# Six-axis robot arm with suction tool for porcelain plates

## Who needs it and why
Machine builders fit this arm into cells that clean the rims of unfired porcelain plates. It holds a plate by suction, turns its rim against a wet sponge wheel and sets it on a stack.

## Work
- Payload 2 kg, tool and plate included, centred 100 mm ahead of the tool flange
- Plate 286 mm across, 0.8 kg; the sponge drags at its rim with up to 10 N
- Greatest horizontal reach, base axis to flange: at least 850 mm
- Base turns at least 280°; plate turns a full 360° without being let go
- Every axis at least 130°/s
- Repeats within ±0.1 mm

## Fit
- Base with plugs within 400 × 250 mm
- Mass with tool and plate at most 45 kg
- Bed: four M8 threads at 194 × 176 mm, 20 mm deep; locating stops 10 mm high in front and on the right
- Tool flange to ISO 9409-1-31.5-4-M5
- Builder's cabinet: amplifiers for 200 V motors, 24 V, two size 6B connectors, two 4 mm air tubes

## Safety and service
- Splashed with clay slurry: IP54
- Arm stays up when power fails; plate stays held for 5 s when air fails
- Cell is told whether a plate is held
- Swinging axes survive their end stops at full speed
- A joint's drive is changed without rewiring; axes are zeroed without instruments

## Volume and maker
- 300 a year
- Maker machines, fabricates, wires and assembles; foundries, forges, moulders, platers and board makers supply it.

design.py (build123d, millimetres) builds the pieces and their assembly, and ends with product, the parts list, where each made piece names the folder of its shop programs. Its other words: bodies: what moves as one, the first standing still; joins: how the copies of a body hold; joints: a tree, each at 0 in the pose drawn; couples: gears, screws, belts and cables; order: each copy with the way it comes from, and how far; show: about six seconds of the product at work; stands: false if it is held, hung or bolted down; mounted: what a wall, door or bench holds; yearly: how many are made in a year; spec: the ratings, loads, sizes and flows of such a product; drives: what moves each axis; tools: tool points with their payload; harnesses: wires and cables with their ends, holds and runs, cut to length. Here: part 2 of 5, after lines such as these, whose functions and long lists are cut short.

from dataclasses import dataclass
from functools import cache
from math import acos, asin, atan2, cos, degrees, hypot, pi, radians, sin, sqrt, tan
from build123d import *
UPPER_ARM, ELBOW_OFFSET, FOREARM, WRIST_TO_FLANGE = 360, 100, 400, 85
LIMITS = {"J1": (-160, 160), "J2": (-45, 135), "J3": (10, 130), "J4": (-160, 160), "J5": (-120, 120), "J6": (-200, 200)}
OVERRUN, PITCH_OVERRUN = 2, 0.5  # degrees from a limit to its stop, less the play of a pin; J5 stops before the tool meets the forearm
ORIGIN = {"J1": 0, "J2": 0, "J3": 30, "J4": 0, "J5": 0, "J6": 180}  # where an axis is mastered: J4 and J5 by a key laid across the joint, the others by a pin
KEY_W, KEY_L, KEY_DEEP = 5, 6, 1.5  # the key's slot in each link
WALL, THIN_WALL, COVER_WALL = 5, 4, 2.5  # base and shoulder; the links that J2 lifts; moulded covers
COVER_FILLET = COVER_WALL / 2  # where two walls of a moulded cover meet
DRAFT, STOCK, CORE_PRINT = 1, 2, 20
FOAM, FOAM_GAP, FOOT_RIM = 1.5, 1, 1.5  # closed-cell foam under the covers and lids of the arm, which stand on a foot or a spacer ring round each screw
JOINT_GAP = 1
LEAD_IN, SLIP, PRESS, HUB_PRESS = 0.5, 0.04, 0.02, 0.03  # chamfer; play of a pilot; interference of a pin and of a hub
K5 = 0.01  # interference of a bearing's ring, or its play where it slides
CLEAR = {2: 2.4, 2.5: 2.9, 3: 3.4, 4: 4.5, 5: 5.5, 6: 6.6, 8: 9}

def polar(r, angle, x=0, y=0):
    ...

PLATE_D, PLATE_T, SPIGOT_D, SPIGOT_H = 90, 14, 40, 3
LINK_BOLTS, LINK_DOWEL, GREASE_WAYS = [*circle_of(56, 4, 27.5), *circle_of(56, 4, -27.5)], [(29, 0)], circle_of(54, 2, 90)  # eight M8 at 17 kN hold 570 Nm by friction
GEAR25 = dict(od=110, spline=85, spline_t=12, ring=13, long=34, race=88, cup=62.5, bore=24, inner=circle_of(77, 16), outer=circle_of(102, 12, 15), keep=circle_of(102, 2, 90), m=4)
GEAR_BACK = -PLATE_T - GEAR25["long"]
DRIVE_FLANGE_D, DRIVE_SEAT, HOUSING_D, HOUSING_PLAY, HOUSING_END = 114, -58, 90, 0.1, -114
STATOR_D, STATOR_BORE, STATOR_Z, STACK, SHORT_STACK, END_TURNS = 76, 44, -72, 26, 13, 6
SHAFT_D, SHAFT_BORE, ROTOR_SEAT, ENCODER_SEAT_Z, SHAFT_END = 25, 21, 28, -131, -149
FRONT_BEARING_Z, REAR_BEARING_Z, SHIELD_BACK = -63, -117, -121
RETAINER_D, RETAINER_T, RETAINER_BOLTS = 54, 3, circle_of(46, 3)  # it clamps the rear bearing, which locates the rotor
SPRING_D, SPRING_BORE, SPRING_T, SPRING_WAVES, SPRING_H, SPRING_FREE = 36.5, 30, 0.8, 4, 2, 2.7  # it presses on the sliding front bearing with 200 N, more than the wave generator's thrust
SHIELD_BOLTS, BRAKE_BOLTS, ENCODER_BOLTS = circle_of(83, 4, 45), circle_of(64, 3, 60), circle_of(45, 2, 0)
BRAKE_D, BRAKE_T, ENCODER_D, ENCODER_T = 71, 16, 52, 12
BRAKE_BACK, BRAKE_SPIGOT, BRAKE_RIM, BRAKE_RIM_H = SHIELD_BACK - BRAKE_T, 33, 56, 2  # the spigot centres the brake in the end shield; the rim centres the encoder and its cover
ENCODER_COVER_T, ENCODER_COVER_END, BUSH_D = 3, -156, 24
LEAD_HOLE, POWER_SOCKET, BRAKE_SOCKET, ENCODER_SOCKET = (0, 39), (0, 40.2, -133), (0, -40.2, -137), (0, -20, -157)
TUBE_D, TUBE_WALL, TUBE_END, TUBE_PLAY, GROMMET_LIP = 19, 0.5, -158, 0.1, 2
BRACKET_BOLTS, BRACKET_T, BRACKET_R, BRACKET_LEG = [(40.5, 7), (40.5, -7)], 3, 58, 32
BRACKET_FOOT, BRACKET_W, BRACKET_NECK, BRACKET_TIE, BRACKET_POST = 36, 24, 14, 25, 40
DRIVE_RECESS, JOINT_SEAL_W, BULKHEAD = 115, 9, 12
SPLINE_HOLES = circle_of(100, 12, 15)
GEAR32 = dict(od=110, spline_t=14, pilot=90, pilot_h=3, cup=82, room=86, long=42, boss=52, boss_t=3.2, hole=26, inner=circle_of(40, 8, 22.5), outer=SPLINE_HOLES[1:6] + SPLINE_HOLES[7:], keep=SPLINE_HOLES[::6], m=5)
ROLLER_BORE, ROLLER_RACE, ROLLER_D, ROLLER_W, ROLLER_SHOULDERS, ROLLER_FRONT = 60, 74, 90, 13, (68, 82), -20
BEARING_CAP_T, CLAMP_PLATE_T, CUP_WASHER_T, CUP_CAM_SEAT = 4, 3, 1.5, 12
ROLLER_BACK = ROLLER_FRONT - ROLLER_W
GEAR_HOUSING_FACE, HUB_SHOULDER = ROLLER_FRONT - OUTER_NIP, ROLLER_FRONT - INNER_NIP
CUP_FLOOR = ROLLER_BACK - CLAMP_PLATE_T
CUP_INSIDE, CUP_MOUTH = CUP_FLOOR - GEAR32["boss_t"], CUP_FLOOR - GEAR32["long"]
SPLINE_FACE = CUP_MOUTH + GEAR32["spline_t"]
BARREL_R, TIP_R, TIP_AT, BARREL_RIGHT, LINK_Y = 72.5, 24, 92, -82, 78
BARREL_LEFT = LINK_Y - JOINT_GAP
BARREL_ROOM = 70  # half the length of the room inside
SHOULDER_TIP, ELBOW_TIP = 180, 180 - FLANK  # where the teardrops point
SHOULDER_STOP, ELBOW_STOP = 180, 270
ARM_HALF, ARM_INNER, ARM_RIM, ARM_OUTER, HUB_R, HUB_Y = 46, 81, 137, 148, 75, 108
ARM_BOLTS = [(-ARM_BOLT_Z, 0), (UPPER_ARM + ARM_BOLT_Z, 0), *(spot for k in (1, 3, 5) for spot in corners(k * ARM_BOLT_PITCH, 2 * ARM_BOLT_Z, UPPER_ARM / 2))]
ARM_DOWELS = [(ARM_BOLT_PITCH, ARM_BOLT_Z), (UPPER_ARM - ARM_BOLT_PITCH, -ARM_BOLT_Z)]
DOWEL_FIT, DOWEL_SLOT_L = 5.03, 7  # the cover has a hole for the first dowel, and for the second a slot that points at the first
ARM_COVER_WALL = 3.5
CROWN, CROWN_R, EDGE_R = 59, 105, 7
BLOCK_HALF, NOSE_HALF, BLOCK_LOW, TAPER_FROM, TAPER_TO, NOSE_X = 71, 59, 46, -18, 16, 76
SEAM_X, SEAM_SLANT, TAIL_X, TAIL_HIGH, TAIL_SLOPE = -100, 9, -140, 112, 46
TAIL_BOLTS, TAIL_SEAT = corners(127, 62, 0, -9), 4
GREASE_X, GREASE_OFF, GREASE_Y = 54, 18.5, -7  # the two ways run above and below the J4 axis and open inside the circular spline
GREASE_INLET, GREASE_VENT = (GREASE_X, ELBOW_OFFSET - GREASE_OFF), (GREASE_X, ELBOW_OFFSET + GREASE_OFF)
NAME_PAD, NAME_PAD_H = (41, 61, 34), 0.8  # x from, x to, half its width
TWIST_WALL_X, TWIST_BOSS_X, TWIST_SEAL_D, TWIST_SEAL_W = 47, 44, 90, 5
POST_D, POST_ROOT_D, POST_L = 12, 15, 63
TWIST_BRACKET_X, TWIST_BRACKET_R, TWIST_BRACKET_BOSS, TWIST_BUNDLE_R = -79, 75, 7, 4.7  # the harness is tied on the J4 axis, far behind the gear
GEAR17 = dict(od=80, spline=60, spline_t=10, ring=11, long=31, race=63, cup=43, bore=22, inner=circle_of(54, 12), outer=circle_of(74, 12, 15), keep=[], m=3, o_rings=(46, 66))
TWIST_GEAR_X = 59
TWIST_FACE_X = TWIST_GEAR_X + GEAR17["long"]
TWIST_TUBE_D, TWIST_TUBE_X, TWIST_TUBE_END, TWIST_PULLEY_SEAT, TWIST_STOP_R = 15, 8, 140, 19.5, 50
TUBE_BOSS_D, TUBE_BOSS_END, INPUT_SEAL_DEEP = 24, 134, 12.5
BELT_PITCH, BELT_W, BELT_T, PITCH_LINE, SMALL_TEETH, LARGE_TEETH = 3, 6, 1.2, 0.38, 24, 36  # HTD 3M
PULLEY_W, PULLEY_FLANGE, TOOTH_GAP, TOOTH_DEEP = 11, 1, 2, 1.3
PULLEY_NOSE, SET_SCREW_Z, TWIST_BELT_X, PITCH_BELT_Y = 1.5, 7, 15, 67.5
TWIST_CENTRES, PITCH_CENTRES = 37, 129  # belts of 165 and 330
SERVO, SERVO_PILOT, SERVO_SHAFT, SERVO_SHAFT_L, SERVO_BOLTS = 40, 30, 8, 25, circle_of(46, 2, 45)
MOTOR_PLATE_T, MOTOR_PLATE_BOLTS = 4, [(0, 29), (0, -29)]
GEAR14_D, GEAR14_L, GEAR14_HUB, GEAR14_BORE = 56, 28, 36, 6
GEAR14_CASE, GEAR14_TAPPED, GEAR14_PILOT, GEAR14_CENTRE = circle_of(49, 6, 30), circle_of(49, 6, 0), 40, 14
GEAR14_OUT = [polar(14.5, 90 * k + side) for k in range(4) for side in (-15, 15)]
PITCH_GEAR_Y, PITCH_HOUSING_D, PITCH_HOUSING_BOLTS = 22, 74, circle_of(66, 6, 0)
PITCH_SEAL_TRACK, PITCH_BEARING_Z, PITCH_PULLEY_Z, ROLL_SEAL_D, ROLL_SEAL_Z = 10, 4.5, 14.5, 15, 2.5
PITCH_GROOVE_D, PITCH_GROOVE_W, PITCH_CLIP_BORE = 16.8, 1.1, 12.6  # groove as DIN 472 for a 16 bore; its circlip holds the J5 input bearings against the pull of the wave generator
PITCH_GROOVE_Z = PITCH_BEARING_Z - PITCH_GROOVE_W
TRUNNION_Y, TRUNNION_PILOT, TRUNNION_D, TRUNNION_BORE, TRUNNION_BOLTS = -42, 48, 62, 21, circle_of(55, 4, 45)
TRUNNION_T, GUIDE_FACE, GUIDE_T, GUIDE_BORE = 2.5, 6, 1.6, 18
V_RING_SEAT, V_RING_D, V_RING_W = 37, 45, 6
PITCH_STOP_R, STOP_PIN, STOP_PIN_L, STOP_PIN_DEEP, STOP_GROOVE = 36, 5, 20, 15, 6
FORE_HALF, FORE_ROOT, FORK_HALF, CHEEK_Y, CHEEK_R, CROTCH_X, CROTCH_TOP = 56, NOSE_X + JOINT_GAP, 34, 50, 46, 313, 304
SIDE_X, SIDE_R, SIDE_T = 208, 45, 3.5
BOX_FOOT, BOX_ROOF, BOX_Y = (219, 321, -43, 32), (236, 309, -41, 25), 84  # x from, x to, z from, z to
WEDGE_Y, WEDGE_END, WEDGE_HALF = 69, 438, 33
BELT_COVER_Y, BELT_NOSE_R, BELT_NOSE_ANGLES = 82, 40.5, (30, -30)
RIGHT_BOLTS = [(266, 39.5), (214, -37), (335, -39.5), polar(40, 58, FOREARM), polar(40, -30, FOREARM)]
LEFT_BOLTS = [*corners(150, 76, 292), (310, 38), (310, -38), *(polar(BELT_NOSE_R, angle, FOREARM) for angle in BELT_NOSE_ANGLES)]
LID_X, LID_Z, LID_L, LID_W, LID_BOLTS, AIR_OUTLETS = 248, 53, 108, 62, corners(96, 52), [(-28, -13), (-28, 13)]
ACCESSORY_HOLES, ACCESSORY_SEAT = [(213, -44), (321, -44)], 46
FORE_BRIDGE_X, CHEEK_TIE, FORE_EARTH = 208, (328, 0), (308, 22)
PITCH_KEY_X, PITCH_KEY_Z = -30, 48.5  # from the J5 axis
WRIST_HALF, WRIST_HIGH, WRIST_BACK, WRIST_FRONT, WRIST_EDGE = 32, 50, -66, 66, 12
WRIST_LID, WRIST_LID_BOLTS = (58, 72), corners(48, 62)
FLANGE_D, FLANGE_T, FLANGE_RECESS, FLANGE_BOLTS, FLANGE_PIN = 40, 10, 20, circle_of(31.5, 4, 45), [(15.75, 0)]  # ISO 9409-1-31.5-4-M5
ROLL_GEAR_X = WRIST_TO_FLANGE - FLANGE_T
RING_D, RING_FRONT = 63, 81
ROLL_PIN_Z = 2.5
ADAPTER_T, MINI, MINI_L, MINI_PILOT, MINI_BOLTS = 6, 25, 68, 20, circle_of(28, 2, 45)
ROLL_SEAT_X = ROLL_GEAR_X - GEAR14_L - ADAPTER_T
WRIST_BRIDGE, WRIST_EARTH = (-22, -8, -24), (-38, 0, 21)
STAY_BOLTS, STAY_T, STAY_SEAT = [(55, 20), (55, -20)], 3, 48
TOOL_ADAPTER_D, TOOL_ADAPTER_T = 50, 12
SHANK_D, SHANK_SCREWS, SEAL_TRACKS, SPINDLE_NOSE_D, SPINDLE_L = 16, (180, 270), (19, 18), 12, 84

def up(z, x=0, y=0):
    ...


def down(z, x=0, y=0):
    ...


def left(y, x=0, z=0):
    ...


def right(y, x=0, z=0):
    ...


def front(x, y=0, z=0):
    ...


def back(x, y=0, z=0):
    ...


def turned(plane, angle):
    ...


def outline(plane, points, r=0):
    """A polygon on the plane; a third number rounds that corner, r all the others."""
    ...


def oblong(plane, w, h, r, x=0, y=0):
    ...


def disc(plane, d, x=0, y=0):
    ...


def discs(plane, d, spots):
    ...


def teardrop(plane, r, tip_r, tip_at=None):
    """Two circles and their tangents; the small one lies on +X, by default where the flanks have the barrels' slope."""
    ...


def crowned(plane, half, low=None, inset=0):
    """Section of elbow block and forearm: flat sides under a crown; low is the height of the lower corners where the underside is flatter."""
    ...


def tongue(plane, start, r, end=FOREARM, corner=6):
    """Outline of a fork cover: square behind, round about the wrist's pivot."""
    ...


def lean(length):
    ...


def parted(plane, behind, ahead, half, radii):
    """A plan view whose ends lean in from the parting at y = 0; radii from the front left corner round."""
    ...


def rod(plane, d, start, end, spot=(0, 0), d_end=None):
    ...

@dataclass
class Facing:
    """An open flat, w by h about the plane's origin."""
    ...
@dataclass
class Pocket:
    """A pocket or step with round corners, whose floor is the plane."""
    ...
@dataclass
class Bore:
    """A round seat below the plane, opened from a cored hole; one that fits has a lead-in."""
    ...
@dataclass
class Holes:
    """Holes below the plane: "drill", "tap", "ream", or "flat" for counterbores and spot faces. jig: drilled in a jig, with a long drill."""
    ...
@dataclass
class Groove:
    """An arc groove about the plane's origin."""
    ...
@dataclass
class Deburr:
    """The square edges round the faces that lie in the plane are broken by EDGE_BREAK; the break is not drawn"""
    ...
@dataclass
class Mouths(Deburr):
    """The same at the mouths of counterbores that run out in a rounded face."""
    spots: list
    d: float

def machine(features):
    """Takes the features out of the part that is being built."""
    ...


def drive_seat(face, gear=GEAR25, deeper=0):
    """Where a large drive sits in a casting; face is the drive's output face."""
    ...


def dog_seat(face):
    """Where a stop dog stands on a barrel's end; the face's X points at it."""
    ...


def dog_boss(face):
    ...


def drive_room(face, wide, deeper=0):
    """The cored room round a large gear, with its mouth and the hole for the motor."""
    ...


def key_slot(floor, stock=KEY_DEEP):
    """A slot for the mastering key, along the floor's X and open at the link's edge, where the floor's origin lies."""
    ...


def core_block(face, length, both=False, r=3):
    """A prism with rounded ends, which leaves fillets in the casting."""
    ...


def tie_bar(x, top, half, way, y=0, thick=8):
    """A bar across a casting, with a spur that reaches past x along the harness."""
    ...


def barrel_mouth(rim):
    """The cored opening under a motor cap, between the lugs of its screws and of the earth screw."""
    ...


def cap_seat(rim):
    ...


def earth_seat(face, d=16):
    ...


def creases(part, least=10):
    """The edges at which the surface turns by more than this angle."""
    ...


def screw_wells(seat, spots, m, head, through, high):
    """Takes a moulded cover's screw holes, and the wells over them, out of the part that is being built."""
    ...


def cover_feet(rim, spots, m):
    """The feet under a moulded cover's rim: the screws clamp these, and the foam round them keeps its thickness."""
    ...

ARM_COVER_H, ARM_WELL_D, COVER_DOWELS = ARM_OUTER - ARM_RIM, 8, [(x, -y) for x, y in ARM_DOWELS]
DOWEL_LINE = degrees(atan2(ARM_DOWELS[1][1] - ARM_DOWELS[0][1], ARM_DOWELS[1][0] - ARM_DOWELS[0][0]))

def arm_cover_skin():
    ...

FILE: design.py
@cache
def arm_cover_room():
    r = ARM_HALF - 1 - WALL
    with BuildPart() as room:
        extrude(teardrop(up(-STOCK - 1), r, r, UPPER_ARM), ARM_COVER_H + STOCK + 1 - ARM_COVER_WALL, taper=3)
        fillet(room.edges().group_by(Axis.Z)[-1], 3)
        extrude(discs(down(ARM_COVER_H), 14, ARM_BOLTS + COVER_DOWELS), ARM_COVER_H + STOCK + 2, taper=3, mode=Mode.SUBTRACT)
    return room.part


ARM_COVER_CUTS = [
    Facing("rim", down(0, UPPER_ARM / 2), UPPER_ARM + 2 * ARM_HALF + 4, 2 * ARM_HALF + 4, STOCK),
    Holes("screw holes", down(0), ARM_BOLTS, CLEAR[4], 6),
    Holes("dowel hole", down(0), COVER_DOWELS[:1], DOWEL_FIT, 5.5, "ream"),
    Pocket("dowel slot", turned(down(5.5, *ARM_DOWELS[1]), -DOWEL_LINE), DOWEL_SLOT_L, DOWEL_FIT, 2.2, 5.5),
    Deburr("rim", down(0)),
    Holes("counterbores", up(ARM_COVER_H), ARM_BOLTS, ARM_WELL_D, ARM_COVER_H - 5, "flat"),
    Mouths("counterbores", up(ARM_COVER_H), ARM_BOLTS, ARM_WELL_D),
]


def make_arm_cover():
    with BuildPart() as cover:
        add(arm_cover_skin())
        add(arm_cover_room(), mode=Mode.SUBTRACT)
        machine(ARM_COVER_CUTS)
    return cover.part


# ---------------------------------------------------------------- Elbow block

ELBOW_FACE = left(LINK_Y)
ELBOW_RIM = turned(right(BARREL_RIGHT), ELBOW_TIP)
SEAM_FACE = Plane(Pos(SEAM_X, 0, ELBOW_OFFSET) * Rot(0, SEAM_SLANT, 0) * back(0).location)
TWIST_MOTOR_FACE = back(MOTOR_PLATE_T, TWIST_CENTRES, ELBOW_OFFSET)
ELBOW_DRIVE_FACE = turned(ELBOW_FACE, -ELBOW_TIP)
ELBOW_STOP_FACE = turned(ELBOW_FACE.offset(-JOINT_GAP), -ELBOW_STOP)
TWIST_BRACKET_FACE = turned(back(TWIST_BRACKET_X, 0, ELBOW_OFFSET + TWIST_BUNDLE_R + TWIST_BRACKET_R), -90)


def on_twist(x):
    return front(x, 0, ELBOW_OFFSET)


def tail_rows(behind):
    """The two rows of the elbow cap's screws: a plane this far behind the seam, and the spots on it."""
    return [(back(SEAM_X + z * tan(radians(SEAM_SLANT)) - behind, 0, ELBOW_OFFSET), [(y, z), (-y, z)]) for y, z in TAIL_BOLTS[::2]]


def block_body(inset, end, seam):
    """The block from the slanted seam to its nose, or the room inside it."""
    wide = [crowned(on_twist(x), BLOCK_HALF, BLOCK_LOW - ELBOW_OFFSET, inset) for x in (TAIL_X, TAPER_FROM)]
    narrow = crowned(on_twist(TAPER_TO), NOSE_HALF, None, inset)
    with BuildPart() as body:
        extrude(wide[0], TAPER_FROM - TAIL_X)
        loft([wide[1], narrow], ruled=True)
        extrude(narrow, end - TAPER_TO)
        split(bisect_by=SEAM_FACE.offset(seam), keep=Keep.BOTTOM)
    return body.part


@cache
def elbow_block_skin():
    swell = lean(-BARREL_RIGHT)
    with BuildPart() as pad:
        extrude(crowned(on_twist(TAPER_TO), NOSE_HALF, None, -NAME_PAD_H), NOSE_X)
        extrude(parted(up(ELBOW_OFFSET), *NAME_PAD, [3] * 4), 2 * CROWN, mode=Mode.INTERSECT)
    with BuildPart() as skin:
        extrude(teardrop(ELBOW_RIM.offset(BARREL_RIGHT), BARREL_R + swell, TIP_R + swell), STOCK - BARREL_RIGHT, taper=DRAFT)
        extrude(disc(left(0), 2 * (BARREL_R + swell)), BARREL_LEFT + STOCK, taper=DRAFT)
        add([block_body(0, NOSE_X + STOCK, STOCK), pad.part])
    return skin.part


@cache
def elbow_block_room():
    with BuildPart() as room:
        add(block_body(THIN_WALL, NOSE_X - 2 * TWIST_SEAL_W, -14))
        wall = on_twist(TWIST_WALL_X)  # from it stand the sleeve of the J4 gear and its ribs; the wide one holds the grease ways
        for section in (disc(wall, GEAR17["od"] + 13), oblong(wall, 14, 2 * CROWN, 0), oblong(wall, NOSE_HALF, 8, 0, NOSE_HALF / 2), oblong(wall, NOSE_HALF, 50, 0, -NOSE_HALF / 2), disc(on_twist(TWIST_BOSS_X), 38)):
            extrude(section, NOSE_X, mode=Mode.SUBTRACT)
        extrude(teardrop(ELBOW_RIM.offset(BARREL_RIGHT + THIN_WALL), BARREL_R - THIN_WALL + 0.5, TIP_R - THIN_WALL + 0.5), BARREL_ROOM - THIN_WALL)
        add(core_block(disc(left(-10), 2 * (BARREL_R - THIN_WALL) + 0.6), BARREL_ROOM + 10, r=2))
        extrude(disc(ELBOW_FACE.offset(DRIVE_SEAT + STOCK), 2 * BARREL_R - 7), -BULKHEAD - STOCK, mode=Mode.SUBTRACT)
        for spot in MOTOR_PLATE_BOLTS:  # the posts of the J4 motor stand on the nose wall, each with a web to the side wall
            add(rod(TWIST_MOTOR_FACE, POST_ROOT_D, -POST_L, STOCK, spot, POST_D), mode=Mode.SUBTRACT)
            extrude(oblong(TWIST_MOTOR_FACE.offset(-STOCK), BLOCK_HALF - TWIST_CENTRES, WALL, 0, (TWIST_CENTRES - BLOCK_HALF) / 2, spot[1]), STOCK - POST_L, mode=Mode.SUBTRACT)
        add(drive_room(ELBOW_FACE, DRIVE_RECESS / 2 + 3))
        add(dog_boss(ELBOW_STOP_FACE), mode=Mode.SUBTRACT)
        add(barrel_mouth(ELBOW_RIM))
        extrude(disc(on_twist(TWIST_BOSS_X - 1), 21), 24)
        extrude(disc(on_twist(TWIST_GEAR_X + 2 + STOCK), GEAR17["od"]), NOSE_X - TWIST_GEAR_X + CORE_PRINT)
        extrude(outline(SEAM_FACE.offset(-16), [(x * side, z) for side in (1, -1) for x, z in [(50, -49), (52, -35), (63, -32), (63, 12), (58, 22), (58, 25), (36, 43), (14, 50)][::side]], 2), 16 + CORE_PRINT)
        extrude(oblong(TWIST_BRACKET_FACE.offset(STOCK), 26, BRACKET_W + 2, 3, BRACKET_BOLTS[0][0] - 8), -STOCK - TWIST_BRACKET_BOSS, mode=Mode.SUBTRACT)  # boss of the harness bracket
    return room.part


ELBOW_BLOCK_CUTS = [
    Facing("end of the barrel", left(BARREL_LEFT), 152, 152, STOCK),
    *drive_seat(ELBOW_DRIVE_FACE),
    *dog_seat(ELBOW_STOP_FACE),
    *cap_seat(ELBOW_RIM),
    Holes("grease ports", right(-NOSE_HALF), [GREASE_INLET, GREASE_VENT], 6, 8, "tap"),
    Holes("grease ways", right(-NOSE_HALF), [GREASE_INLET, GREASE_VENT], 4, NOSE_HALF + GREASE_Y, jig=True),
    Facing("nose", on_twist(NOSE_X), 2 * NOSE_HALF + 4, 2 * CROWN + 4, STOCK),
    Bore("room of the J4 gear", on_twist(NOSE_X), GEAR17["od"] + 4, NOSE_X - TWIST_GEAR_X - 2, 21),
    Bore("seat of the J4 seal", on_twist(NOSE_X), TWIST_SEAL_D, TWIST_SEAL_W + LEAD_IN, GEAR17["od"], fit=True),
    Bore("pilot of the J4 gear", on_twist(TWIST_GEAR_X + 2), GEAR17["spline"], 2, 21, fit=True),
    Bore("way of the input shaft", on_twist(TWIST_GEAR_X), 24, TWIST_GEAR_X - TWIST_BOSS_X + 1, 21),
    Bore("seat of the 6804", on_twist(TWIST_GEAR_X), 32 - K5, 7, 24, fit=True),
    Bore("seat of the input seal", on_twist(TWIST_GEAR_X - 7), 28, INPUT_SEAL_DEEP - 7, 24, fit=True),
    Holes("mouths of the grease ways", on_twist(TWIST_GEAR_X), [(GREASE_Y, GREASE_OFF), (GREASE_Y, -GREASE_OFF)], 3, TWIST_GEAR_X - GREASE_X),
    Holes("J4 gear screws", on_twist(TWIST_GEAR_X), GEAR17["inner"], CLEAR[3], TWIST_GEAR_X - TWIST_WALL_X + 1),
    Holes("J4 stop pin", on_twist(NOSE_X), [(0, TWIST_STOP_R)], STOP_PIN - PRESS, STOP_PIN_DEEP, "ream"),
    Holes("ends of the motor posts", TWIST_MOTOR_FACE.offset(STOCK + 1), MOTOR_PLATE_BOLTS, 14, STOCK + 1, "flat"),
    Holes("spot faces of the J4 gear screws", back(TWIST_WALL_X - 1, 0, ELBOW_OFFSET), GEAR17["inner"], 10, STOCK + 1, "flat"),
    Pocket("seat of the harness bracket", Plane(TWIST_BRACKET_FACE.location * Pos(BRACKET_FOOT + 7, 0)), 16, BRACKET_W + 10, 6.5, STOCK + 1),
    Holes("bracket screws", TWIST_BRACKET_FACE, BRACKET_BOLTS, 3, TWIST_BRACKET_BOSS + 2, "tap", jig=True),
    Holes("motor plate screws", TWIST_MOTOR_FACE, MOTOR_PLATE_BOLTS, 4, 10, "tap", jig=True),
    Facing("seat of the elbow cap", SEAM_FACE, 2 * BLOCK_HALF + 4, 2 * CROWN + 6, STOCK),
    *[Holes("elbow cap screws", seat, spots, 4, 17.5, "tap") for seat, spots in tail_rows(1)],
    key_slot(up(ELBOW_OFFSET + CROWN - KEY_DEEP, NOSE_X)),
    Deburr("end of the barrel", left(BARREL_LEFT)), Deburr("nose", on_twist(NOSE_X)), Deburr("seat of the elbow cap", SEAM_FACE),
]


def make_elbow_block():
    with BuildPart() as block:
        add(elbow_block_skin())
        add(elbow_block_room(), mode=Mode.SUBTRACT)
        machine(ELBOW_BLOCK_CUTS)
    return block.part


TAIL_ROOT, SEAM_BOLTS = SEAM_X + 11, [(y, z / cos(radians(SEAM_SLANT))) for y, z in TAIL_BOLTS]


def tail_body(inset, start):
    low, rise = BLOCK_LOW - ELBOW_OFFSET, 2 * CROWN
    knee = (TAIL_X + inset, TAIL_HIGH - inset / 2)
    with BuildPart() as body:
        loft([crowned(on_twist(start), BLOCK_HALF, low, inset - 0.3), crowned(on_twist(TAIL_X - 1), BLOCK_HALF, low, inset + 1.2)], ruled=True)
        extrude(outline(Plane.XZ, [(0, 0), (0, polar(rise, TAIL_SLOPE, *knee)[1]), polar(rise, TAIL_SLOPE, *knee), (*knee, 12), (knee[0], 0)]), 2 * BLOCK_HALF, both=True, mode=Mode.INTERSECT)
    return body.part


def make_elbow_cap():
    with BuildPart() as room:
        add(tail_body(COVER_WALL, TAIL_ROOT + 1))
        for y, z in TAIL_BOLTS:
            extrude(oblong(on_twist(TAIL_X), 24, 12, 5.5, y + (6 if y > 0 else -6), z), TAIL_ROOT - TAIL_X + 2, taper=0.6, mode=Mode.SUBTRACT)
        fillet([e for e in creases(room.part) if e.center().X < TAIL_ROOT], COVER_FILLET)
    with BuildPart() as cap:
        add(tail_body(0, TAIL_ROOT))
        ends = [f for f in cap.faces() if f.normal_at().X < -0.5]
        fillet([e for f in ends for e in f.edges() if sum(e in g.edges() for g in ends) == 1], 3)
        add(room.part, mode=Mode.SUBTRACT)
        split(bisect_by=SEAM_FACE.offset(FOAM_GAP))
        add(cover_feet(SEAM_FACE.offset(FOAM_GAP), SEAM_BOLTS, 4))
        for seat, spots in tail_rows(TAIL_SEAT):
            screw_wells(seat, spots, 4, 7.7, TAIL_SEAT, SEAM_X - TAIL_X)
    return cap.part


# ---------------------------------------------------------------- Forearm

LID_FACE = up(LID_Z, LID_X)
PITCH_MOTOR_X = FOREARM - PITCH_CENTRES
PITCH_MOTOR_FACE = left(CHEEK_Y, PITCH_MOTOR_X)
TRUNNION_FACE = right(TRUNNION_Y, FOREARM)
WIRE_WAY = Pocket("way of the wrist's wires", right(TRUNNION_Y, FOREARM - 52), 167, 70, 34, CHEEK_Y + TRUNNION_Y)


@cache
def forearm_skin():
    start, touch, r = FORE_ROOT - STOCK, 82, CHEEK_R + lean(CHEEK_Y)
    with BuildPart() as skin:
        extrude(crowned(front(start), FORE_HALF), FOREARM + r + 1 - start)
        with BuildSketch(Plane.XZ):
            with BuildLine():
                nose = [polar(r, side * touch, FOREARM) for side in (1, -1)]
                rise = [polar(130, side * (touch + 90), *end) for side, end in zip((1, -1), nose)]
                Polyline(nose[0], rise[0], (0, rise[0][1]), (0, rise[1][1]), rise[1], nose[1])
                ThreePointArc(nose[1], (FOREARM + r, 0), nose[0])
            make_face()
        extrude(amount=FORE_HALF + 1, both=True, taper=DRAFT, mode=Mode.INTERSECT)
        for plane in (left(CHEEK_Y + STOCK), right(-CHEEK_Y - STOCK)):
            extrude(oblong(plane, 300, 140, 0, SIDE_X + 1 + 150), 10, mode=Mode.SUBTRACT)
    return skin.part


@cache
def forearm_room():
    start, neck = FORE_ROOT + 9, SIDE_X - 30
    with BuildPart() as room:
        add(core_block(crowned(front(start), FORE_HALF, None, THIN_WALL), SIDE_X - THIN_WALL - 1 - start))
        extrude(crowned(front(neck), 44.2, None, THIN_WALL + 0.2), CROTCH_TOP - 3 - neck)
        add(core_block(oblong(front(neck), 2 * (CHEEK_Y - THIN_WALL), 62, 6), 64))
        add(core_block(oblong(front(CROTCH_X - WALL), 78, 74, 6), -20))
        # Roof and bosses under the top plate, sleeve of the J4 gear, bosses of its bearing and of the cable tube, and the harness bridge
        extrude(oblong(LID_FACE.offset(-THIN_WALL), LID_L + 12, 2 * FORE_HALF, 0), 10, mode=Mode.SUBTRACT)
        extrude(discs(LID_FACE, 11, LID_BOLTS), -10, mode=Mode.SUBTRACT)
        sleeve, floor = GEAR17["od"] / 2 + THIN_WALL, TWIST_FACE_X + 10
        revolve(outline(Plane.XY, [(FORE_ROOT, 0), (FORE_ROOT, sleeve), (floor, sleeve, 3), (floor, 22), (floor + 7, 17), (floor + 7, TUBE_BOSS_D / 2 + 1), (TUBE_BOSS_END, TUBE_BOSS_D / 2), (TUBE_BOSS_END, 0)]), Axis.X, mode=Mode.SUBTRACT)
        add(tie_bar(FORE_BRIDGE_X, -TWIST_BUNDLE_R, FORE_HALF, 1), mode=Mode.SUBTRACT)
        extrude(oblong(LID_FACE.offset(-12), LID_L - 24, LID_W - 15, 6), 17 + CORE_PRINT)
        extrude(oblong(left(30, PITCH_MOTOR_X - 3), 56, 46, 5), 22 + CORE_PRINT, taper=DRAFT)
        extrude(oblong(right(-30, PITCH_MOTOR_X - 6), 70, 66, 6), 22 + CORE_PRINT, taper=DRAFT)
        extrude(oblong(WIRE_WAY.plane.offset(STOCK), WIRE_WAY.w - 3 * STOCK, WIRE_WAY.h - 3 * STOCK, WIRE_WAY.r - 3), 8 + CORE_PRINT)
        extrude(disc(right(-FORK_HALF, FOREARM), TRUNNION_PILOT - 2 * STOCK), CHEEK_Y - FORK_HALF)
    return room.part


@cache
def fork_gap():
    high = CROWN + CORE_PRINT
    half = [(CROTCH_X, CROWN - 20, 6), (CROTCH_TOP, CROWN - 4), (CROTCH_TOP, high), (FOREARM + CHEEK_R + CORE_PRINT, high)]
    with BuildPart() as gap:
        extrude(outline(Plane.XZ, half + [(x, -z, *r) for x, z, *r in half[::-1]]), FORK_HALF, both=True, taper=DRAFT)
    return gap.part


FOREARM_CUTS = [
    Pocket("seat of the belt cover", left(CHEEK_Y, SIDE_X - 1 + 130), 260, 130, 11, FORE_HALF - CHEEK_Y + 1),
    Pocket("hollow of the left cheek", left(FORK_HALF + THIN_WALL, 337), 48, 64, 11, CHEEK_Y - FORK_HALF - THIN_WALL),
    Bore("seat of the J5 gear", left(CHEEK_Y, FOREARM), GEAR14_D, CHEEK_Y - FORK_HALF + 1, fit=True),
    Holes("bearing housing screws", left(CHEEK_Y, FOREARM), PITCH_HOUSING_BOLTS, 3, 8, "tap"),
    Holes("belt cover screws", left(CHEEK_Y), LEFT_BOLTS, 3, 7, "tap"),
    Holes("motor plate screws", PITCH_MOTOR_FACE, MOTOR_PLATE_BOLTS, 4, 12.5, "tap"),
    Pocket("seat of the motor cover", right(-CHEEK_Y, SIDE_X - 1 + 130), 260, 130, 11, FORE_HALF - CHEEK_Y + 1),
    WIRE_WAY,
    *[Pocket("hollow of the right cheek", right(-FORK_HALF - THIN_WALL, 343, z), 58, 25, 6.5, -TRUNNION_Y - FORK_HALF - THIN_WALL) for z in (20, -20)],
    Bore("seat of the trunnion", TRUNNION_FACE, TRUNNION_PILOT, 1 - TRUNNION_Y - FORK_HALF, TRUNNION_PILOT - 2 * STOCK, fit=True),
    Holes("trunnion and tie mount screws", TRUNNION_FACE, [*TRUNNION_BOLTS, (CHEEK_TIE[0] - FOREARM, CHEEK_TIE[1])], 3, 9.5, "tap"),

    Holes("earth screw", right(TRUNNION_Y), [FORE_EARTH], 4, 7, "tap"),
    Holes("J5 stop pin", right(-CHEEK_Y, FOREARM), [(PITCH_STOP_R, 0)], STOP_PIN - PRESS, CHEEK_Y - FORK_HALF + 1, "ream"),
    Holes("motor cover screws", right(-CHEEK_Y), RIGHT_BOLTS, 3, 7, "tap"),
    Facing("root", back(FORE_ROOT), 2 * FORE_HALF + 4, 2 * CROWN + 4, STOCK),
    Bore("pilot of the J4 gear", back(FORE_ROOT), GEAR17["od"], TWIST_FACE_X - FORE_ROOT, fit=True),
    Bore("sliding seat of the 6804", back(TWIST_FACE_X), 32 + K5, 7.3, fit=True),
    Bore("seat of the input seal", back(TWIST_FACE_X + 7.3), 28, INPUT_SEAL_DEEP - 7.3, fit=True),
    Bore("relief for the shaft's end", back(TWIST_FACE_X + INPUT_SEAL_DEEP), 24, 2),
    Holes("seat of the cable tube", back(TWIST_FACE_X + INPUT_SEAL_DEEP), [(0, 0)], TWIST_TUBE_D + TUBE_PLAY, TUBE_BOSS_END + 1 - TWIST_FACE_X - INPUT_SEAL_DEEP),
    Holes("J4 gear screws", back(TWIST_FACE_X), GEAR17["outer"], 3, 11.5, "tap"),
    Groove("J4 stop", back(FORE_ROOT), TWIST_STOP_R, STOP_GROOVE, 5, 90 + LIMITS["J4"][0] - OVERRUN, 90 + LIMITS["J4"][1] + OVERRUN),
    Pocket("seat of the top plate", up(LID_Z, LID_X + 19), LID_L + 40, 100, 11, CROWN - LID_Z + 1),
    Holes("top plate screws", LID_FACE, LID_BOLTS, 3, 7, "tap"),
    Holes("seats of the blanking screws", up(CROWN - 6), ACCESSORY_HOLES, 7, CROWN - 6 - ACCESSORY_SEAT, "flat"),
    Holes("accessory holes", up(ACCESSORY_SEAT), ACCESSORY_HOLES, 3, 7, "tap"),
    key_slot(up(CROWN - KEY_DEEP, FORE_ROOT)),
    key_slot(turned(up(PITCH_KEY_Z, FOREARM + PITCH_KEY_X, FORK_HALF), 90), 2 * KEY_DEEP),
    Deburr("seat of the belt cover", left(CHEEK_Y)), Deburr("step behind it", left(FORE_HALF)),
    Deburr("seat of the motor cover", right(-CHEEK_Y)), Deburr("step behind it", right(-FORE_HALF)), Deburr("way of the wrist's wires", TRUNNION_FACE),
    Deburr("root", back(FORE_ROOT)), Deburr("seat of the top plate", LID_FACE),
]


def make_forearm():
    with BuildPart() as forearm:
        add(forearm_skin())
        add([forearm_room(), fork_gap()], mode=Mode.SUBTRACT)
        machine(FOREARM_CUTS)
    return forearm.part


def motor_box(inset):
    """The box over the J5 motor's tail and the wedge over the wires, or the room in them; z = 0 is the cover's seat."""
    roof, wedge = BOX_Y - CHEEK_Y - 1 - inset, WEDGE_Y - CHEEK_Y - 1 - inset
    root = SIDE_T - 1 if not inset else -1
    with BuildPart() as box:
        loft([oblong(up(z), x1 - x0 - 2 * inset, z1 - z0 - 2 * inset, 6, (x0 + x1) / 2, (z0 + z1) / 2) for z, (x0, x1, z0, z1) in ((root, BOX_FOOT), (roof, BOX_ROOF))], ruled=True)
        fillet(box.edges().group_by(Axis.Z)[-1], 3)
    with BuildPart() as ramp:
        extrude(tongue(up(root), BOX_ROOF[1] - 12, WEDGE_HALF - inset, WEDGE_END - WEDGE_HALF, 8), wedge - root + 3, taper=12)
        slope = degrees(atan2(WEDGE_Y - FORE_HALF - 2, WEDGE_END - BOX_FOOT[1]))
        split(bisect_by=Plane(Pos(BOX_FOOT[1], 0, wedge) * Rot(0, slope, 0)), keep=Keep.BOTTOM)
        fillet(ramp.faces().sort_by(Axis.Z).filter_by(lambda f: f.normal_at().Z > 0.9)[-1].edges(), 1.5)
        add(box.part)
    return ramp.part


def make_motor_cover():
    with BuildPart() as cover:
        extrude(tongue(up(0), SIDE_X, SIDE_R + 0.4), SIDE_T, taper=3)
        fillet(cover.edges().group_by(Axis.Z)[-1], 1)
        add(motor_box(0))
        fillet([e for e in creases(cover.part) if e.center().Z > 1], COVER_FILLET)
        add(motor_box(COVER_WALL), mode=Mode.SUBTRACT)
        add(cover_feet(up(0), RIGHT_BOLTS, 3))
        screw_wells(up(SIDE_T), RIGHT_BOLTS, 3, 6.5, SIDE_T, 20)
    return cover.part


def belt_hump(inset, root):
    with BuildPart() as hump:
        loft([tongue(up(root), SIDE_X + 22 + inset, SIDE_R - 2 - inset), tongue(up(13 - inset / 2), SIDE_X + 24 + inset, SIDE_R - 3 - inset),
              tongue(up(BELT_COVER_Y - CHEEK_Y - 1 - inset), SIDE_X + 42 + inset / 2, 19 - inset / 2)], ruled=True)
        fillet([e for e in creases(hump.part) if e.center().Z > SIDE_T], 4 - inset)
    return hump.part


def belt_niches(z):
    """A plane over each screw of the belt cover, whose X points out over the rim."""
    return [turned(down(z, x, y), -degrees(atan2(y, max(x - FOREARM, 0)))) for x, y in LEFT_BOLTS]


def make_belt_cover():
    with BuildPart() as room:
        add(belt_hump(COVER_WALL, -1))
        for niche in belt_niches(25):
            extrude(oblong(niche, 24, 12, 5.5, 6), 27, taper=DRAFT, mode=Mode.SUBTRACT)
        fillet([e for e in creases(room.part) if e.center().Z > 0], COVER_FILLET)
    with BuildPart() as cover:
        extrude(tongue(up(0), SIDE_X, SIDE_R + 0.4), SIDE_T, taper=1.5)
        add(belt_hump(0, SIDE_T - 1))
        fillet(cover.faces().filter_by(Plane.XY).sort_by(Axis.Z)[1].inner_wires().edges(), COVER_FILLET)
        add(room.part, mode=Mode.SUBTRACT)
        for niche in belt_niches(SIDE_T + 23):
            extrude(oblong(niche, 20, 7.4, 3.5, 6.3), 23, taper=DRAFT, mode=Mode.SUBTRACT)
        add(cover_feet(up(0), LEFT_BOLTS, 3))
        extrude(discs(up(-FOAM_GAP), CLEAR[3], LEFT_BOLTS), SIDE_T + FOAM_GAP, mode=Mode.SUBTRACT)
    return cover.part


# ---------------------------------------------------------------- Wrist housing

@cache
def wrist_housing_skin():
    back_x, front_x = WRIST_BACK - STOCK, WRIST_FRONT + STOCK
    with BuildPart() as skin:
        extrude(oblong(Plane.XZ, front_x - back_x, 2 * WRIST_HIGH + 2, WRIST_EDGE, (front_x + back_x) / 2, 1), WRIST_HALF + STOCK, both=True, taper=DRAFT)
        fillet([e for e in skin.edges() if abs(e.center().Y) > WRIST_HALF + 1], 4)
    return skin.part


@cache
def wrist_housing_room():
    start, end = WRIST_BACK + 8, WRIST_FRONT - THIN_WALL
    with BuildPart() as room:
        add(core_block(oblong(Plane.XZ, end - start, 2 * (WRIST_HIGH - THIN_WALL), 8, (start + end) / 2), WRIST_HALF - THIN_WALL, both=True))
        # Sleeves of the J5 and J6 gears, pads of the bearing, the stop and the stay, the earth boss and the harness bridge
        extrude(disc(left(PITCH_GEAR_Y - WALL - 1), GEAR14_D + 11), 20, mode=Mode.SUBTRACT)
        extrude(disc(front(ROLL_SEAT_X - 9), GEAR14_D + 2 * THIN_WALL), 40, mode=Mode.SUBTRACT)
        extrude(disc(right(9 - WRIST_HALF), 46), 20, mode=Mode.SUBTRACT)
        extrude(disc(right(6.5 - WRIST_HALF), 2 * (PITCH_STOP_R + STOP_GROOVE) - 1), 20, mode=Mode.SUBTRACT)
        extrude(oblong(up(STAY_SEAT - THIN_WALL, WRIST_FRONT), 48, 2 * WRIST_HALF, 0), 10, mode=Mode.SUBTRACT)
        for x, y in STAY_BOLTS:
            extrude(oblong(up(STAY_SEAT, x + 6, 1.3 * y), 23, 23, 5), -STAY_SEAT, mode=Mode.SUBTRACT)
        extrude(oblong(back(*WRIST_EARTH).offset(STOCK), 10, 34, 4, 0, 12), -13, mode=Mode.SUBTRACT)
        add(tie_bar(*WRIST_BRIDGE[::2], WRIST_HALF, -1, WRIST_BRIDGE[1], 6), mode=Mode.SUBTRACT)
        extrude(oblong(back(WRIST_BACK + 10), WRIST_LID[0] - 14, WRIST_LID[1] - 18, 9), 10 + CORE_PRINT)
        extrude(oblong(front(0), 30, 30, 5), ROLL_SEAT_X + 3)
        extrude(disc(front(ROLL_SEAT_X + STOCK), GEAR14_D - 2 * STOCK), WRIST_FRONT - ROLL_SEAT_X + CORE_PRINT)
    return room.part


WRIST_CUTS = [
    Facing("left side", left(WRIST_HALF), 142, 110, STOCK),
    Bore("room of the J5 gear", left(WRIST_HALF), GEAR14_D + 2, WRIST_HALF - PITCH_GEAR_Y - 1.5),
    Bore("pilot of its output", left(PITCH_GEAR_Y + 1.5), GEAR14_HUB, 1.5, fit=True),
    Holes("output screws", left(PITCH_GEAR_Y), GEAR14_OUT, CLEAR[3], WALL + 2),
    Facing("right side", right(-WRIST_HALF), 142, 110, STOCK),
    Bore("way of the screws", right(-WRIST_HALF), 35.4, 10),
    Bore("seat of the 6805", right(-WRIST_HALF), 37 - K5, 7.5, 35.4, fit=True),
    Holes("spot faces of the output screws", right(PITCH_GEAR_Y - WALL - 2), GEAR14_OUT, 6, 2, "flat"),
    Groove("J5 stop", right(-WRIST_HALF), PITCH_STOP_R, STOP_GROOVE, 3, LIMITS["J5"][0] - PITCH_OVERRUN, LIMITS["J5"][1] + PITCH_OVERRUN),
    Facing("front", front(WRIST_FRONT), 70, 106, STOCK),
    Bore("seat of the J6 gear", front(WRIST_FRONT), GEAR14_D, WRIST_FRONT - ROLL_SEAT_X, 28, fit=True),
    Holes("J6 gear screws", front(ROLL_SEAT_X), GEAR14_CASE, 3, 10.5, "tap", jig=True),
    Facing("seat of the lid", back(WRIST_BACK), 70, 106, STOCK),
    Holes("lid screws", back(WRIST_BACK), WRIST_LID_BOLTS, 3, 6, "tap"),
    *earth_seat(back(*WRIST_EARTH), 11),
    Facing("top", up(WRIST_HIGH), 142, 70, STOCK),
    Pocket("seat of the stay", up(STAY_SEAT, WRIST_FRONT - 4), 32, 96, 11, WRIST_HIGH - STAY_SEAT),
    Holes("stay screws", up(STAY_SEAT), STAY_BOLTS, 4, 8, "tap"),
    key_slot(turned(up(PITCH_KEY_Z, PITCH_KEY_X, WRIST_HALF), 90)),
    Deburr("left side", left(WRIST_HALF)), Deburr("right side", right(-WRIST_HALF)), Deburr("seat of the lid", back(WRIST_BACK)), Deburr("top", up(WRIST_HIGH)),
]


def make_wrist_housing():
    with BuildPart() as housing:
        add(wrist_housing_skin())
        add(wrist_housing_room(), mode=Mode.SUBTRACT)
        machine(WRIST_CUTS)
    return housing.part


# ---------------------------------------------------------------- Turned pieces

@dataclass
class Turned:
    """A turned shape along Z from start. outside and inside list each diameter with the z at which it ends; outer corners are chamfered, and mouths are radii at the ends of the bore."""
    start: float
    outside: list
    inside: list = ()
    edge: float = LEAD_IN
    mouths: tuple = (0, 0)

    def contour(self, steps, outward):
        """(diameter, z) along the outside (outward = 1) or the bore (-1)."""
        points, z = [], self.start
        for k, (d, end) in enumerate(steps):
            for at, way, other in ((z, 1, k - 1), (end, -1, k + 1)):
                drop = outward * (d - steps[other][0]) / 2 if 0 <= other < len(steps) else 1
                c = round(min(self.edge, drop / 2, (end - z) / 3), 1) if d and drop > 0.3 else 0
                points += [(d - outward * 2 * c, at), (d, at + way * c)][::way] if c else [(d, at)]
            z = end
        return points

    def section(self):
        outside, bore = ([(d / 2, z) for d, z in self.contour(*side)] for side in ((self.outside, 1), (self.inside or [(0, self.outside[-1][1])], -1)))
        for r in self.mouths:
            bore = ([(bore[1][0], bore[0][1], r)] + bore[2:] if r else bore)[::-1]
        return outline(Plane.XZ, outside + bore[::-1])


def turned_piece(shape, cuts=()):
    with BuildPart() as piece:
        revolve(shape.section())
        machine(cuts)
    return piece.part


CORD, CORD_GROOVE = 1.5, (2, 1.2)  # O-ring cord; width and depth of its groove
GEAR_CORD, GEAR_GROOVE = 1, (1.5, 0.8)
PLATE_RING, HOUSING_RING, J2_HOUSING_RING, GEAR14_RING = 67, 91, 86, 41

OUTPUT_PLATE = Turned(-PLATE_T - 2, [(PLATE_D, 0), (SPIGOT_D - SLIP, SPIGOT_H)],
                      [(GEAR25["spline"] + SLIP, -PLATE_T), (32, -9), (26, -7), (TUBE_D + TUBE_PLAY, 0), (TUBE_D - 2 * TUBE_WALL, SPIGOT_H)], mouths=(0, 2.5))
OUTPUT_PLATE_CUTS = [
    Holes("link screws", up(0), LINK_BOLTS, 8, PLATE_T + 3, "tap"),
    Holes("dowel", up(0), LINK_DOWEL, 6 - PRESS, 6, "ream"),
    Holes("grease nipple and vent", up(0), GREASE_WAYS, 6, PLATE_T - 1, "tap"),
    Holes("gear screws", up(0), GEAR25["inner"], CLEAR[4], PLATE_T + 0.5),
    Holes("counterbores", up(0), GEAR25["inner"], 8, 5, "flat"),
    Groove("O-ring", down(-PLATE_T), (PLATE_RING + CORD) / 2, *CORD_GROOVE),
]


def make_output_plate():
    return turned_piece(OUTPUT_PLATE, OUTPUT_PLATE_CUTS)


# The nose of J2's hub centres the flexspline and goes on as the track of the seal in the wave generator
OUTPUT_HUB = Turned(CUP_MOUTH + CUP_CAM_SEAT + 3, [(GEAR25["bore"] - SLIP, CUP_INSIDE - CUP_WASHER_T), (GEAR32["hole"] - PRESS, ROLLER_BACK), (ROLLER_BORE - K5, HUB_SHOULDER), (ROLLER_SHOULDERS[0], ROLLER_FRONT + 1),
                                                  (ROLLER_SHOULDERS[1] - 2, -JOINT_SEAL_W - 2), (PLATE_D, 0), (SPIGOT_D - SLIP, SPIGOT_H)],
                    [(TUBE_D + 1, -PLATE_T), (TUBE_D + TUBE_PLAY, 0), (TUBE_D - 2 * TUBE_WALL, SPIGOT_H)], mouths=(0, 2.5))
OUTPUT_HUB_CUTS = [
    Holes("link screws", up(0), LINK_BOLTS, 8, 13.5, "tap"),
    Holes("dowel", up(0), LINK_DOWEL, 6 - PRESS, 6, "ream"),
    Holes("grease nipple and vent", up(0), GREASE_WAYS, 6, 8, "tap"),
    Holes("flexspline screws", down(ROLLER_BACK), GEAR32["inner"], 8, 14.5, "tap"),
    Holes("grease ways", up(0), GREASE_WAYS, 3, 1 - ROLLER_BACK, jig=True),
]


def make_j2_output_hub():
    return turned_piece(OUTPUT_HUB, OUTPUT_HUB_CUTS)


GEAR_HOUSING = Turned(SPLINE_FACE, [(GEAR32["od"], GEAR_HOUSING_FACE)], [(GEAR32["pilot"] + 2.6, SPLINE_FACE + GEAR_GROOVE[1]), (GEAR32["pilot"] + SLIP, SPLINE_FACE + GEAR32["pilot_h"] + LEAD_IN),
                                                                         (GEAR32["room"], CUP_FLOOR), (ROLLER_SHOULDERS[1], ROLLER_BACK), (ROLLER_D + K5, GEAR_HOUSING_FACE)], 0.3)
GEAR_HOUSING_CUTS = [Holes("drive screws", up(GEAR_HOUSING_FACE), SPLINE_HOLES, CLEAR[5], GEAR_HOUSING_FACE - SPLINE_FACE + 0.5)]


def make_j2_gear_housing():
    return turned_piece(GEAR_HOUSING, GEAR_HOUSING_CUTS)


MOTOR_HOUSING = Turned(HOUSING_END, [(HOUSING_D - HOUSING_PLAY, DRIVE_SEAT), (DRIVE_FLANGE_D, GEAR_BACK + 3)],
                       [(STATOR_D + 0.05, STATOR_Z), (STATOR_D - 4, FRONT_BEARING_Z), (37 + K5, FRONT_BEARING_Z + 7 + SPRING_H), (28, GEAR_BACK - 4), (32, GEAR_BACK), (GEAR25["od"] + SLIP, GEAR_BACK + 3)])


def motor_housing_cuts(gear, ring):
    return [Holes("drive screws", up(GEAR_BACK), gear["outer"], CLEAR[gear["m"]], 11),
            Holes("screws that keep the gear on", up(GEAR_BACK), gear["keep"], gear["m"], 11.5, "tap"),
            Groove("O-ring", up(GEAR_BACK), (ring + CORD) / 2, *CORD_GROOVE),
            Holes("end shield screws", down(HOUSING_END), SHIELD_BOLTS, 3, 9, "tap")]


MOTOR_HOUSING_CUTS, J2_MOTOR_HOUSING_CUTS = motor_housing_cuts(GEAR25, HOUSING_RING), motor_housing_cuts(GEAR32, J2_HOUSING_RING)


def make_motor_housing():
    return turned_piece(MOTOR_HOUSING, MOTOR_HOUSING_CUTS)


def make_j2_motor_housing():
    return turned_piece(MOTOR_HOUSING, J2_MOTOR_HOUSING_CUTS)


RETAINER_Z = REAR_BEARING_Z + 7
END_SHIELD = Turned(SHIELD_BACK, [(HOUSING_D - 1, HOUSING_END), (STATOR_D, RETAINER_Z - 0.1)], [(BRAKE_SPIGOT, REAR_BEARING_Z), (37 + K5, RETAINER_Z - 0.1)])
END_SHIELD_CUTS = [
    Holes("screw holes", down(SHIELD_BACK), SHIELD_BOLTS, CLEAR[3], 8),
    Holes("brake screws", down(SHIELD_BACK), BRAKE_BOLTS, 3, 12, "tap", jig=True),
    Holes("bracket screws", down(SHIELD_BACK), BRACKET_BOLTS, 3, 8, "tap"),
    Holes("way of the stator's lead", down(SHIELD_BACK), [(LEAD_HOLE[0], -LEAD_HOLE[1])], 15, 11.5, "flat"),
    Holes("retainer screws", down(SHIELD_BACK), RETAINER_BOLTS, CLEAR[3], 11.2),
    Holes("counterbores", down(SHIELD_BACK), RETAINER_BOLTS, 6, REAR_BEARING_Z - SHIELD_BACK, "flat"),
]


def make_end_shield():
    return turned_piece(END_SHIELD, END_SHIELD_CUTS)


ENCODER_ROOF = ENCODER_COVER_END + ENCODER_COVER_T
ENCODER_COVER = Turned(ENCODER_COVER_END, [(BRAKE_RIM + 2, BRAKE_BACK - ENCODER_COVER_T), (BRAKE_D, BRAKE_BACK)],
                       [(BUSH_D, ENCODER_ROOF), (ENCODER_D + 2, BRAKE_BACK - BRAKE_RIM_H - 0.2), (BRAKE_RIM + SLIP, BRAKE_BACK)], 0.3)
ENCODER_COVER_CUTS = [Holes("screw holes", up(BRAKE_BACK), BRAKE_BOLTS, CLEAR[3], ENCODER_COVER_T + 0.5),
                      Holes("way of the encoder's socket", up(ENCODER_ROOF), [ENCODER_SOCKET[:2]], 13, ENCODER_COVER_T + 0.5, "flat")]


def make_encoder_cover():
    return turned_piece(ENCODER_COVER, ENCODER_COVER_CUTS)


# The far end of the cable tube turns in it, and its bell mouth keeps the harness off the steel
TUBE_BUSH = Turned(TUBE_END - 4, [(BUSH_D + 0.08, ENCODER_ROOF), (BUSH_D + 3, ENCODER_ROOF + 2.5)], [(TUBE_D - 2 * TUBE_WALL, TUBE_END - 0.5), (TUBE_D + 0.2, ENCODER_ROOF + 2.5)], 0.3, (2, 0))


def make_tube_bush():
    return turned_piece(TUBE_BUSH)


CAM_HUB = 18  # from the face of a circular spline to the far end of its wave generator


def rotor_shaft(cam, seat, track=0):
    """The wave generator's seat starts at cam; the track of the output seal, if there is one, follows it."""
    nose = [(GEAR25["bore"] - SLIP, cam + seat + track)] if track else []
    return Turned(SHAFT_END, [(23.5 - SLIP, ENCODER_SEAT_Z), (24 + HUB_PRESS, REAR_BEARING_Z), (SHAFT_D + K5, REAR_BEARING_Z + 7), (ROTOR_SEAT - SLIP, STATOR_Z), (31, STATOR_Z + 2), (ROTOR_SEAT, FRONT_BEARING_Z),
                              (SHAFT_D + K5, FRONT_BEARING_Z + 7), (SHAFT_D - SLIP, cam), (GEAR25["bore"] + HUB_PRESS, cam + seat), *nose], [(SHAFT_BORE, cam + seat + track)], 0.3)


ROTOR_SHAFT, J2_ROTOR_SHAFT = rotor_shaft(-PLATE_T - CAM_HUB, CAM_HUB - 2, 8), rotor_shaft(GEAR_BACK + 2, CUP_CAM_SEAT)


def make_rotor_shaft():
    return turned_piece(ROTOR_SHAFT)


def make_j2_rotor_shaft():
    return turned_piece(J2_ROTOR_SHAFT)


TWIST_PULLEY_X = TWIST_BELT_X + BELT_W + 1 + PULLEY_FLANGE + PULLEY_NOSE
TWIST_SHAFT_END = TWIST_FACE_X + INPUT_SEAL_DEEP
TWIST_SHAFT = Turned(TWIST_PULLEY_X - PULLEY_W, [(TWIST_PULLEY_SEAT + HUB_PRESS, TWIST_PULLEY_X), (20 - SLIP, TWIST_GEAR_X - 7), (20 + K5, TWIST_GEAR_X), (GEAR17["bore"] + HUB_PRESS, TWIST_GEAR_X + CAM_HUB),
                                                 (23.5, TWIST_FACE_X), (20 + K5, TWIST_FACE_X + 7), (20 - SLIP, TWIST_SHAFT_END)], [(TWIST_TUBE_D + 2, TWIST_SHAFT_END)], 0.3)


def make_j4_input_shaft():
    return turned_piece(TWIST_SHAFT)


PITCH_SHAFT = Turned(-12, [(GEAR14_BORE - SLIP, -1), (PITCH_SEAL_TRACK, PITCH_BEARING_Z), (SERVO_SHAFT + K5 / 2, PITCH_PULLEY_Z), (SERVO_SHAFT - PRESS, PITCH_PULLEY_Z + PULLEY_W)], edge=0.3)
PITCH_SHAFT_CUTS = [Pocket("flat for the set screw", front(SERVO_SHAFT / 2 - 0.5, 0, PITCH_PULLEY_Z + SET_SCREW_Z), 14, 5, 2.2, 1)]


def make_j5_input_shaft():
    return turned_piece(PITCH_SHAFT, PITCH_SHAFT_CUTS)


def gear14_groove(face):
    return Groove("O-ring", face, (GEAR14_RING + GEAR_CORD) / 2, *GEAR_GROOVE)


BEARING_HOUSING = Turned(-1.5, [(GEAR14_PILOT - SLIP, 0), (PITCH_HOUSING_D, 5), (24, PITCH_PULLEY_Z + 1)], [(16 - K5, PITCH_PULLEY_Z), (13.5, PITCH_PULLEY_Z + 1)])
BEARING_HOUSING_CUTS = [Holes("screw holes", up(5), GEAR14_TAPPED + PITCH_HOUSING_BOLTS, CLEAR[3], 5.5),
                        *(Bore("scallop for the belt cover", up(5, *polar(BELT_NOSE_R, angle)), 14, 5.5) for angle in BELT_NOSE_ANGLES), gear14_groove(down(0))]


def make_j5_bearing_housing():
    with BuildPart() as housing:
        revolve(BEARING_HOUSING.section())
        extrude(disc(up(PITCH_GROOVE_Z), PITCH_GROOVE_D), PITCH_GROOVE_W, mode=Mode.SUBTRACT)
        machine(BEARING_HOUSING_CUTS)
    return housing.part


TRUNNION_NECK = TRUNNION_Y + WRIST_HALF
TRUNNION = Turned(TRUNNION_NECK - 7, [(25 + K5, TRUNNION_NECK), (28, TRUNNION_NECK + 1), (V_RING_SEAT, TRUNNION_NECK + V_RING_W), (TRUNNION_PILOT - SLIP, 0), (TRUNNION_D, TRUNNION_T)], [(TRUNNION_BORE, TRUNNION_T)])
TRUNNION_CUTS = [Holes("screw holes", up(TRUNNION_T), TRUNNION_BOLTS, CLEAR[3], 3)]


def make_trunnion():
    return turned_piece(TRUNNION, TRUNNION_CUTS)


# The wrist's lead slides on its face, under which the trunnion's screw heads lie, and passes through its bell mouth
LOOP_GUIDE = Turned(TRUNNION.start - 1, [(TRUNNION_BORE + 0.08, TRUNNION_T), (TRUNNION_PILOT, GUIDE_FACE - GUIDE_T), (TRUNNION_D, GUIDE_FACE)], [(GUIDE_BORE, GUIDE_FACE)], 0.3, (1, 5))


def make_loop_guide():
    return turned_piece(LOOP_GUIDE)


MOTOR_ADAPTER = Turned(0, [(GEAR14_D - SLIP, ADAPTER_T), (GEAR14_PILOT - SLIP, ADAPTER_T + 1.5)], [(MINI_PILOT + SLIP, ROLL_SEAL_Z - 0.3), (ROLL_SEAL_D, ADAPTER_T + 1.5)], 0.3)
MOTOR_ADAPTER_CUTS = [
    Holes("gear screws", up(ADAPTER_T), GEAR14_CASE, CLEAR[3], ADAPTER_T + 0.5),
    Holes("motor screws", up(ADAPTER_T + 1.5), MINI_BOLTS, CLEAR[2.5], ADAPTER_T + 2),
    Holes("counterbores", up(ADAPTER_T + 1.5), MINI_BOLTS, 5, 3.5, "flat"),
    gear14_groove(up(ADAPTER_T)),
]


def make_j6_motor_adapter():
    return turned_piece(MOTOR_ADAPTER, MOTOR_ADAPTER_CUTS)


RING_TOP = RING_FRONT - ROLL_GEAR_X
WRIST_RING = Turned(WRIST_FRONT + 0.3 - ROLL_GEAR_X, [(RING_D, RING_TOP)], [(GEAR14_D + SLIP, -2), (FLANGE_D + 0.5, RING_TOP)])
WRIST_RING_CUTS = [Holes("screw holes", up(RING_TOP), GEAR14_CASE, CLEAR[3], RING_TOP + 2.5), Holes("counterbores", up(RING_TOP), GEAR14_CASE, 6, RING_TOP, "flat"),
                   Holes("hole of the mastering pin", front(RING_D / 2, 0, ROLL_PIN_Z), [(0, 0)], 3, (RING_D - FLANGE_D) / 2 + 0.5, "ream", jig=True)]


def make_wrist_ring():
    return turned_piece(WRIST_RING, WRIST_RING_CUTS)


FLANGE_SCREWS = GEAR14_OUT[2:]
TOOL_FLANGE = Turned(-2, [(GEAR14_CENTRE - SLIP, 0), (FLANGE_D, FLANGE_T)], [(10, FLANGE_T - 6), (FLANGE_RECESS, FLANGE_T)])  # ISO 9409-1-31.5-4-M5
TOOL_FLANGE_CUTS = [
    Holes("tool screws", up(FLANGE_T), FLANGE_BOLTS, 5, FLANGE_T + 1.6, "tap"),
    Holes("pin hole", up(FLANGE_T), FLANGE_PIN, 5, 7, "ream"),
    Holes("gear screws", up(FLANGE_T), FLANGE_SCREWS, CLEAR[3], FLANGE_T + 0.5),
    Holes("counterbores", up(FLANGE_T), FLANGE_SCREWS, 6, 4, "flat"),
    Holes("hole of the mastering pin", Plane(Rot(0, 0, -ORIGIN["J6"]) * front(FLANGE_D / 2, 0, ROLL_PIN_Z).location), [(0, 0)], 3, 3, "ream", jig=True),
]


def make_tool_flange():
    return turned_piece(TOOL_FLANGE, TOOL_FLANGE_CUTS)


# The tool is built on the bench and plugs into this adapter; two set screws in its shank's dimples hold it, and with the tool off the flange screws lie open
TOOL_ADAPTER = Turned(-4, [(FLANGE_RECESS - SLIP, 0), (TOOL_ADAPTER_D, TOOL_ADAPTER_T)], [(SHANK_D, TOOL_ADAPTER_T)])  # ISO 9409-1-31.5-4-M5
TOOL_SCREW_SEAT, DIMPLE = 6.5, 1.5


def shank_screws(r):
    return [Plane(Rot(0, 0, angle) * front(r, 0, TOOL_ADAPTER_T / 2).location) for angle in SHANK_SCREWS]


TOOL_ADAPTER_CUTS = [
    Holes("flange screws", up(TOOL_ADAPTER_T), FLANGE_BOLTS, CLEAR[5], TOOL_ADAPTER_T + 0.5),
    Holes("counterbores", up(TOOL_ADAPTER_T), FLANGE_BOLTS, 9.5, TOOL_ADAPTER_T - TOOL_SCREW_SEAT, "flat"),
    Holes("pin hole", up(TOOL_ADAPTER_T), FLANGE_PIN, 5 - PRESS, TOOL_ADAPTER_T + 0.5, "ream"),
    *[Holes("set screw", side, [(0, 0)], 6, (TOOL_ADAPTER_D - SHANK_D) / 2 + 3, "tap", jig=True) for side in shank_screws(TOOL_ADAPTER_D / 2)],
]


def make_tool_adapter():
    return turned_piece(TOOL_ADAPTER, TOOL_ADAPTER_CUTS)
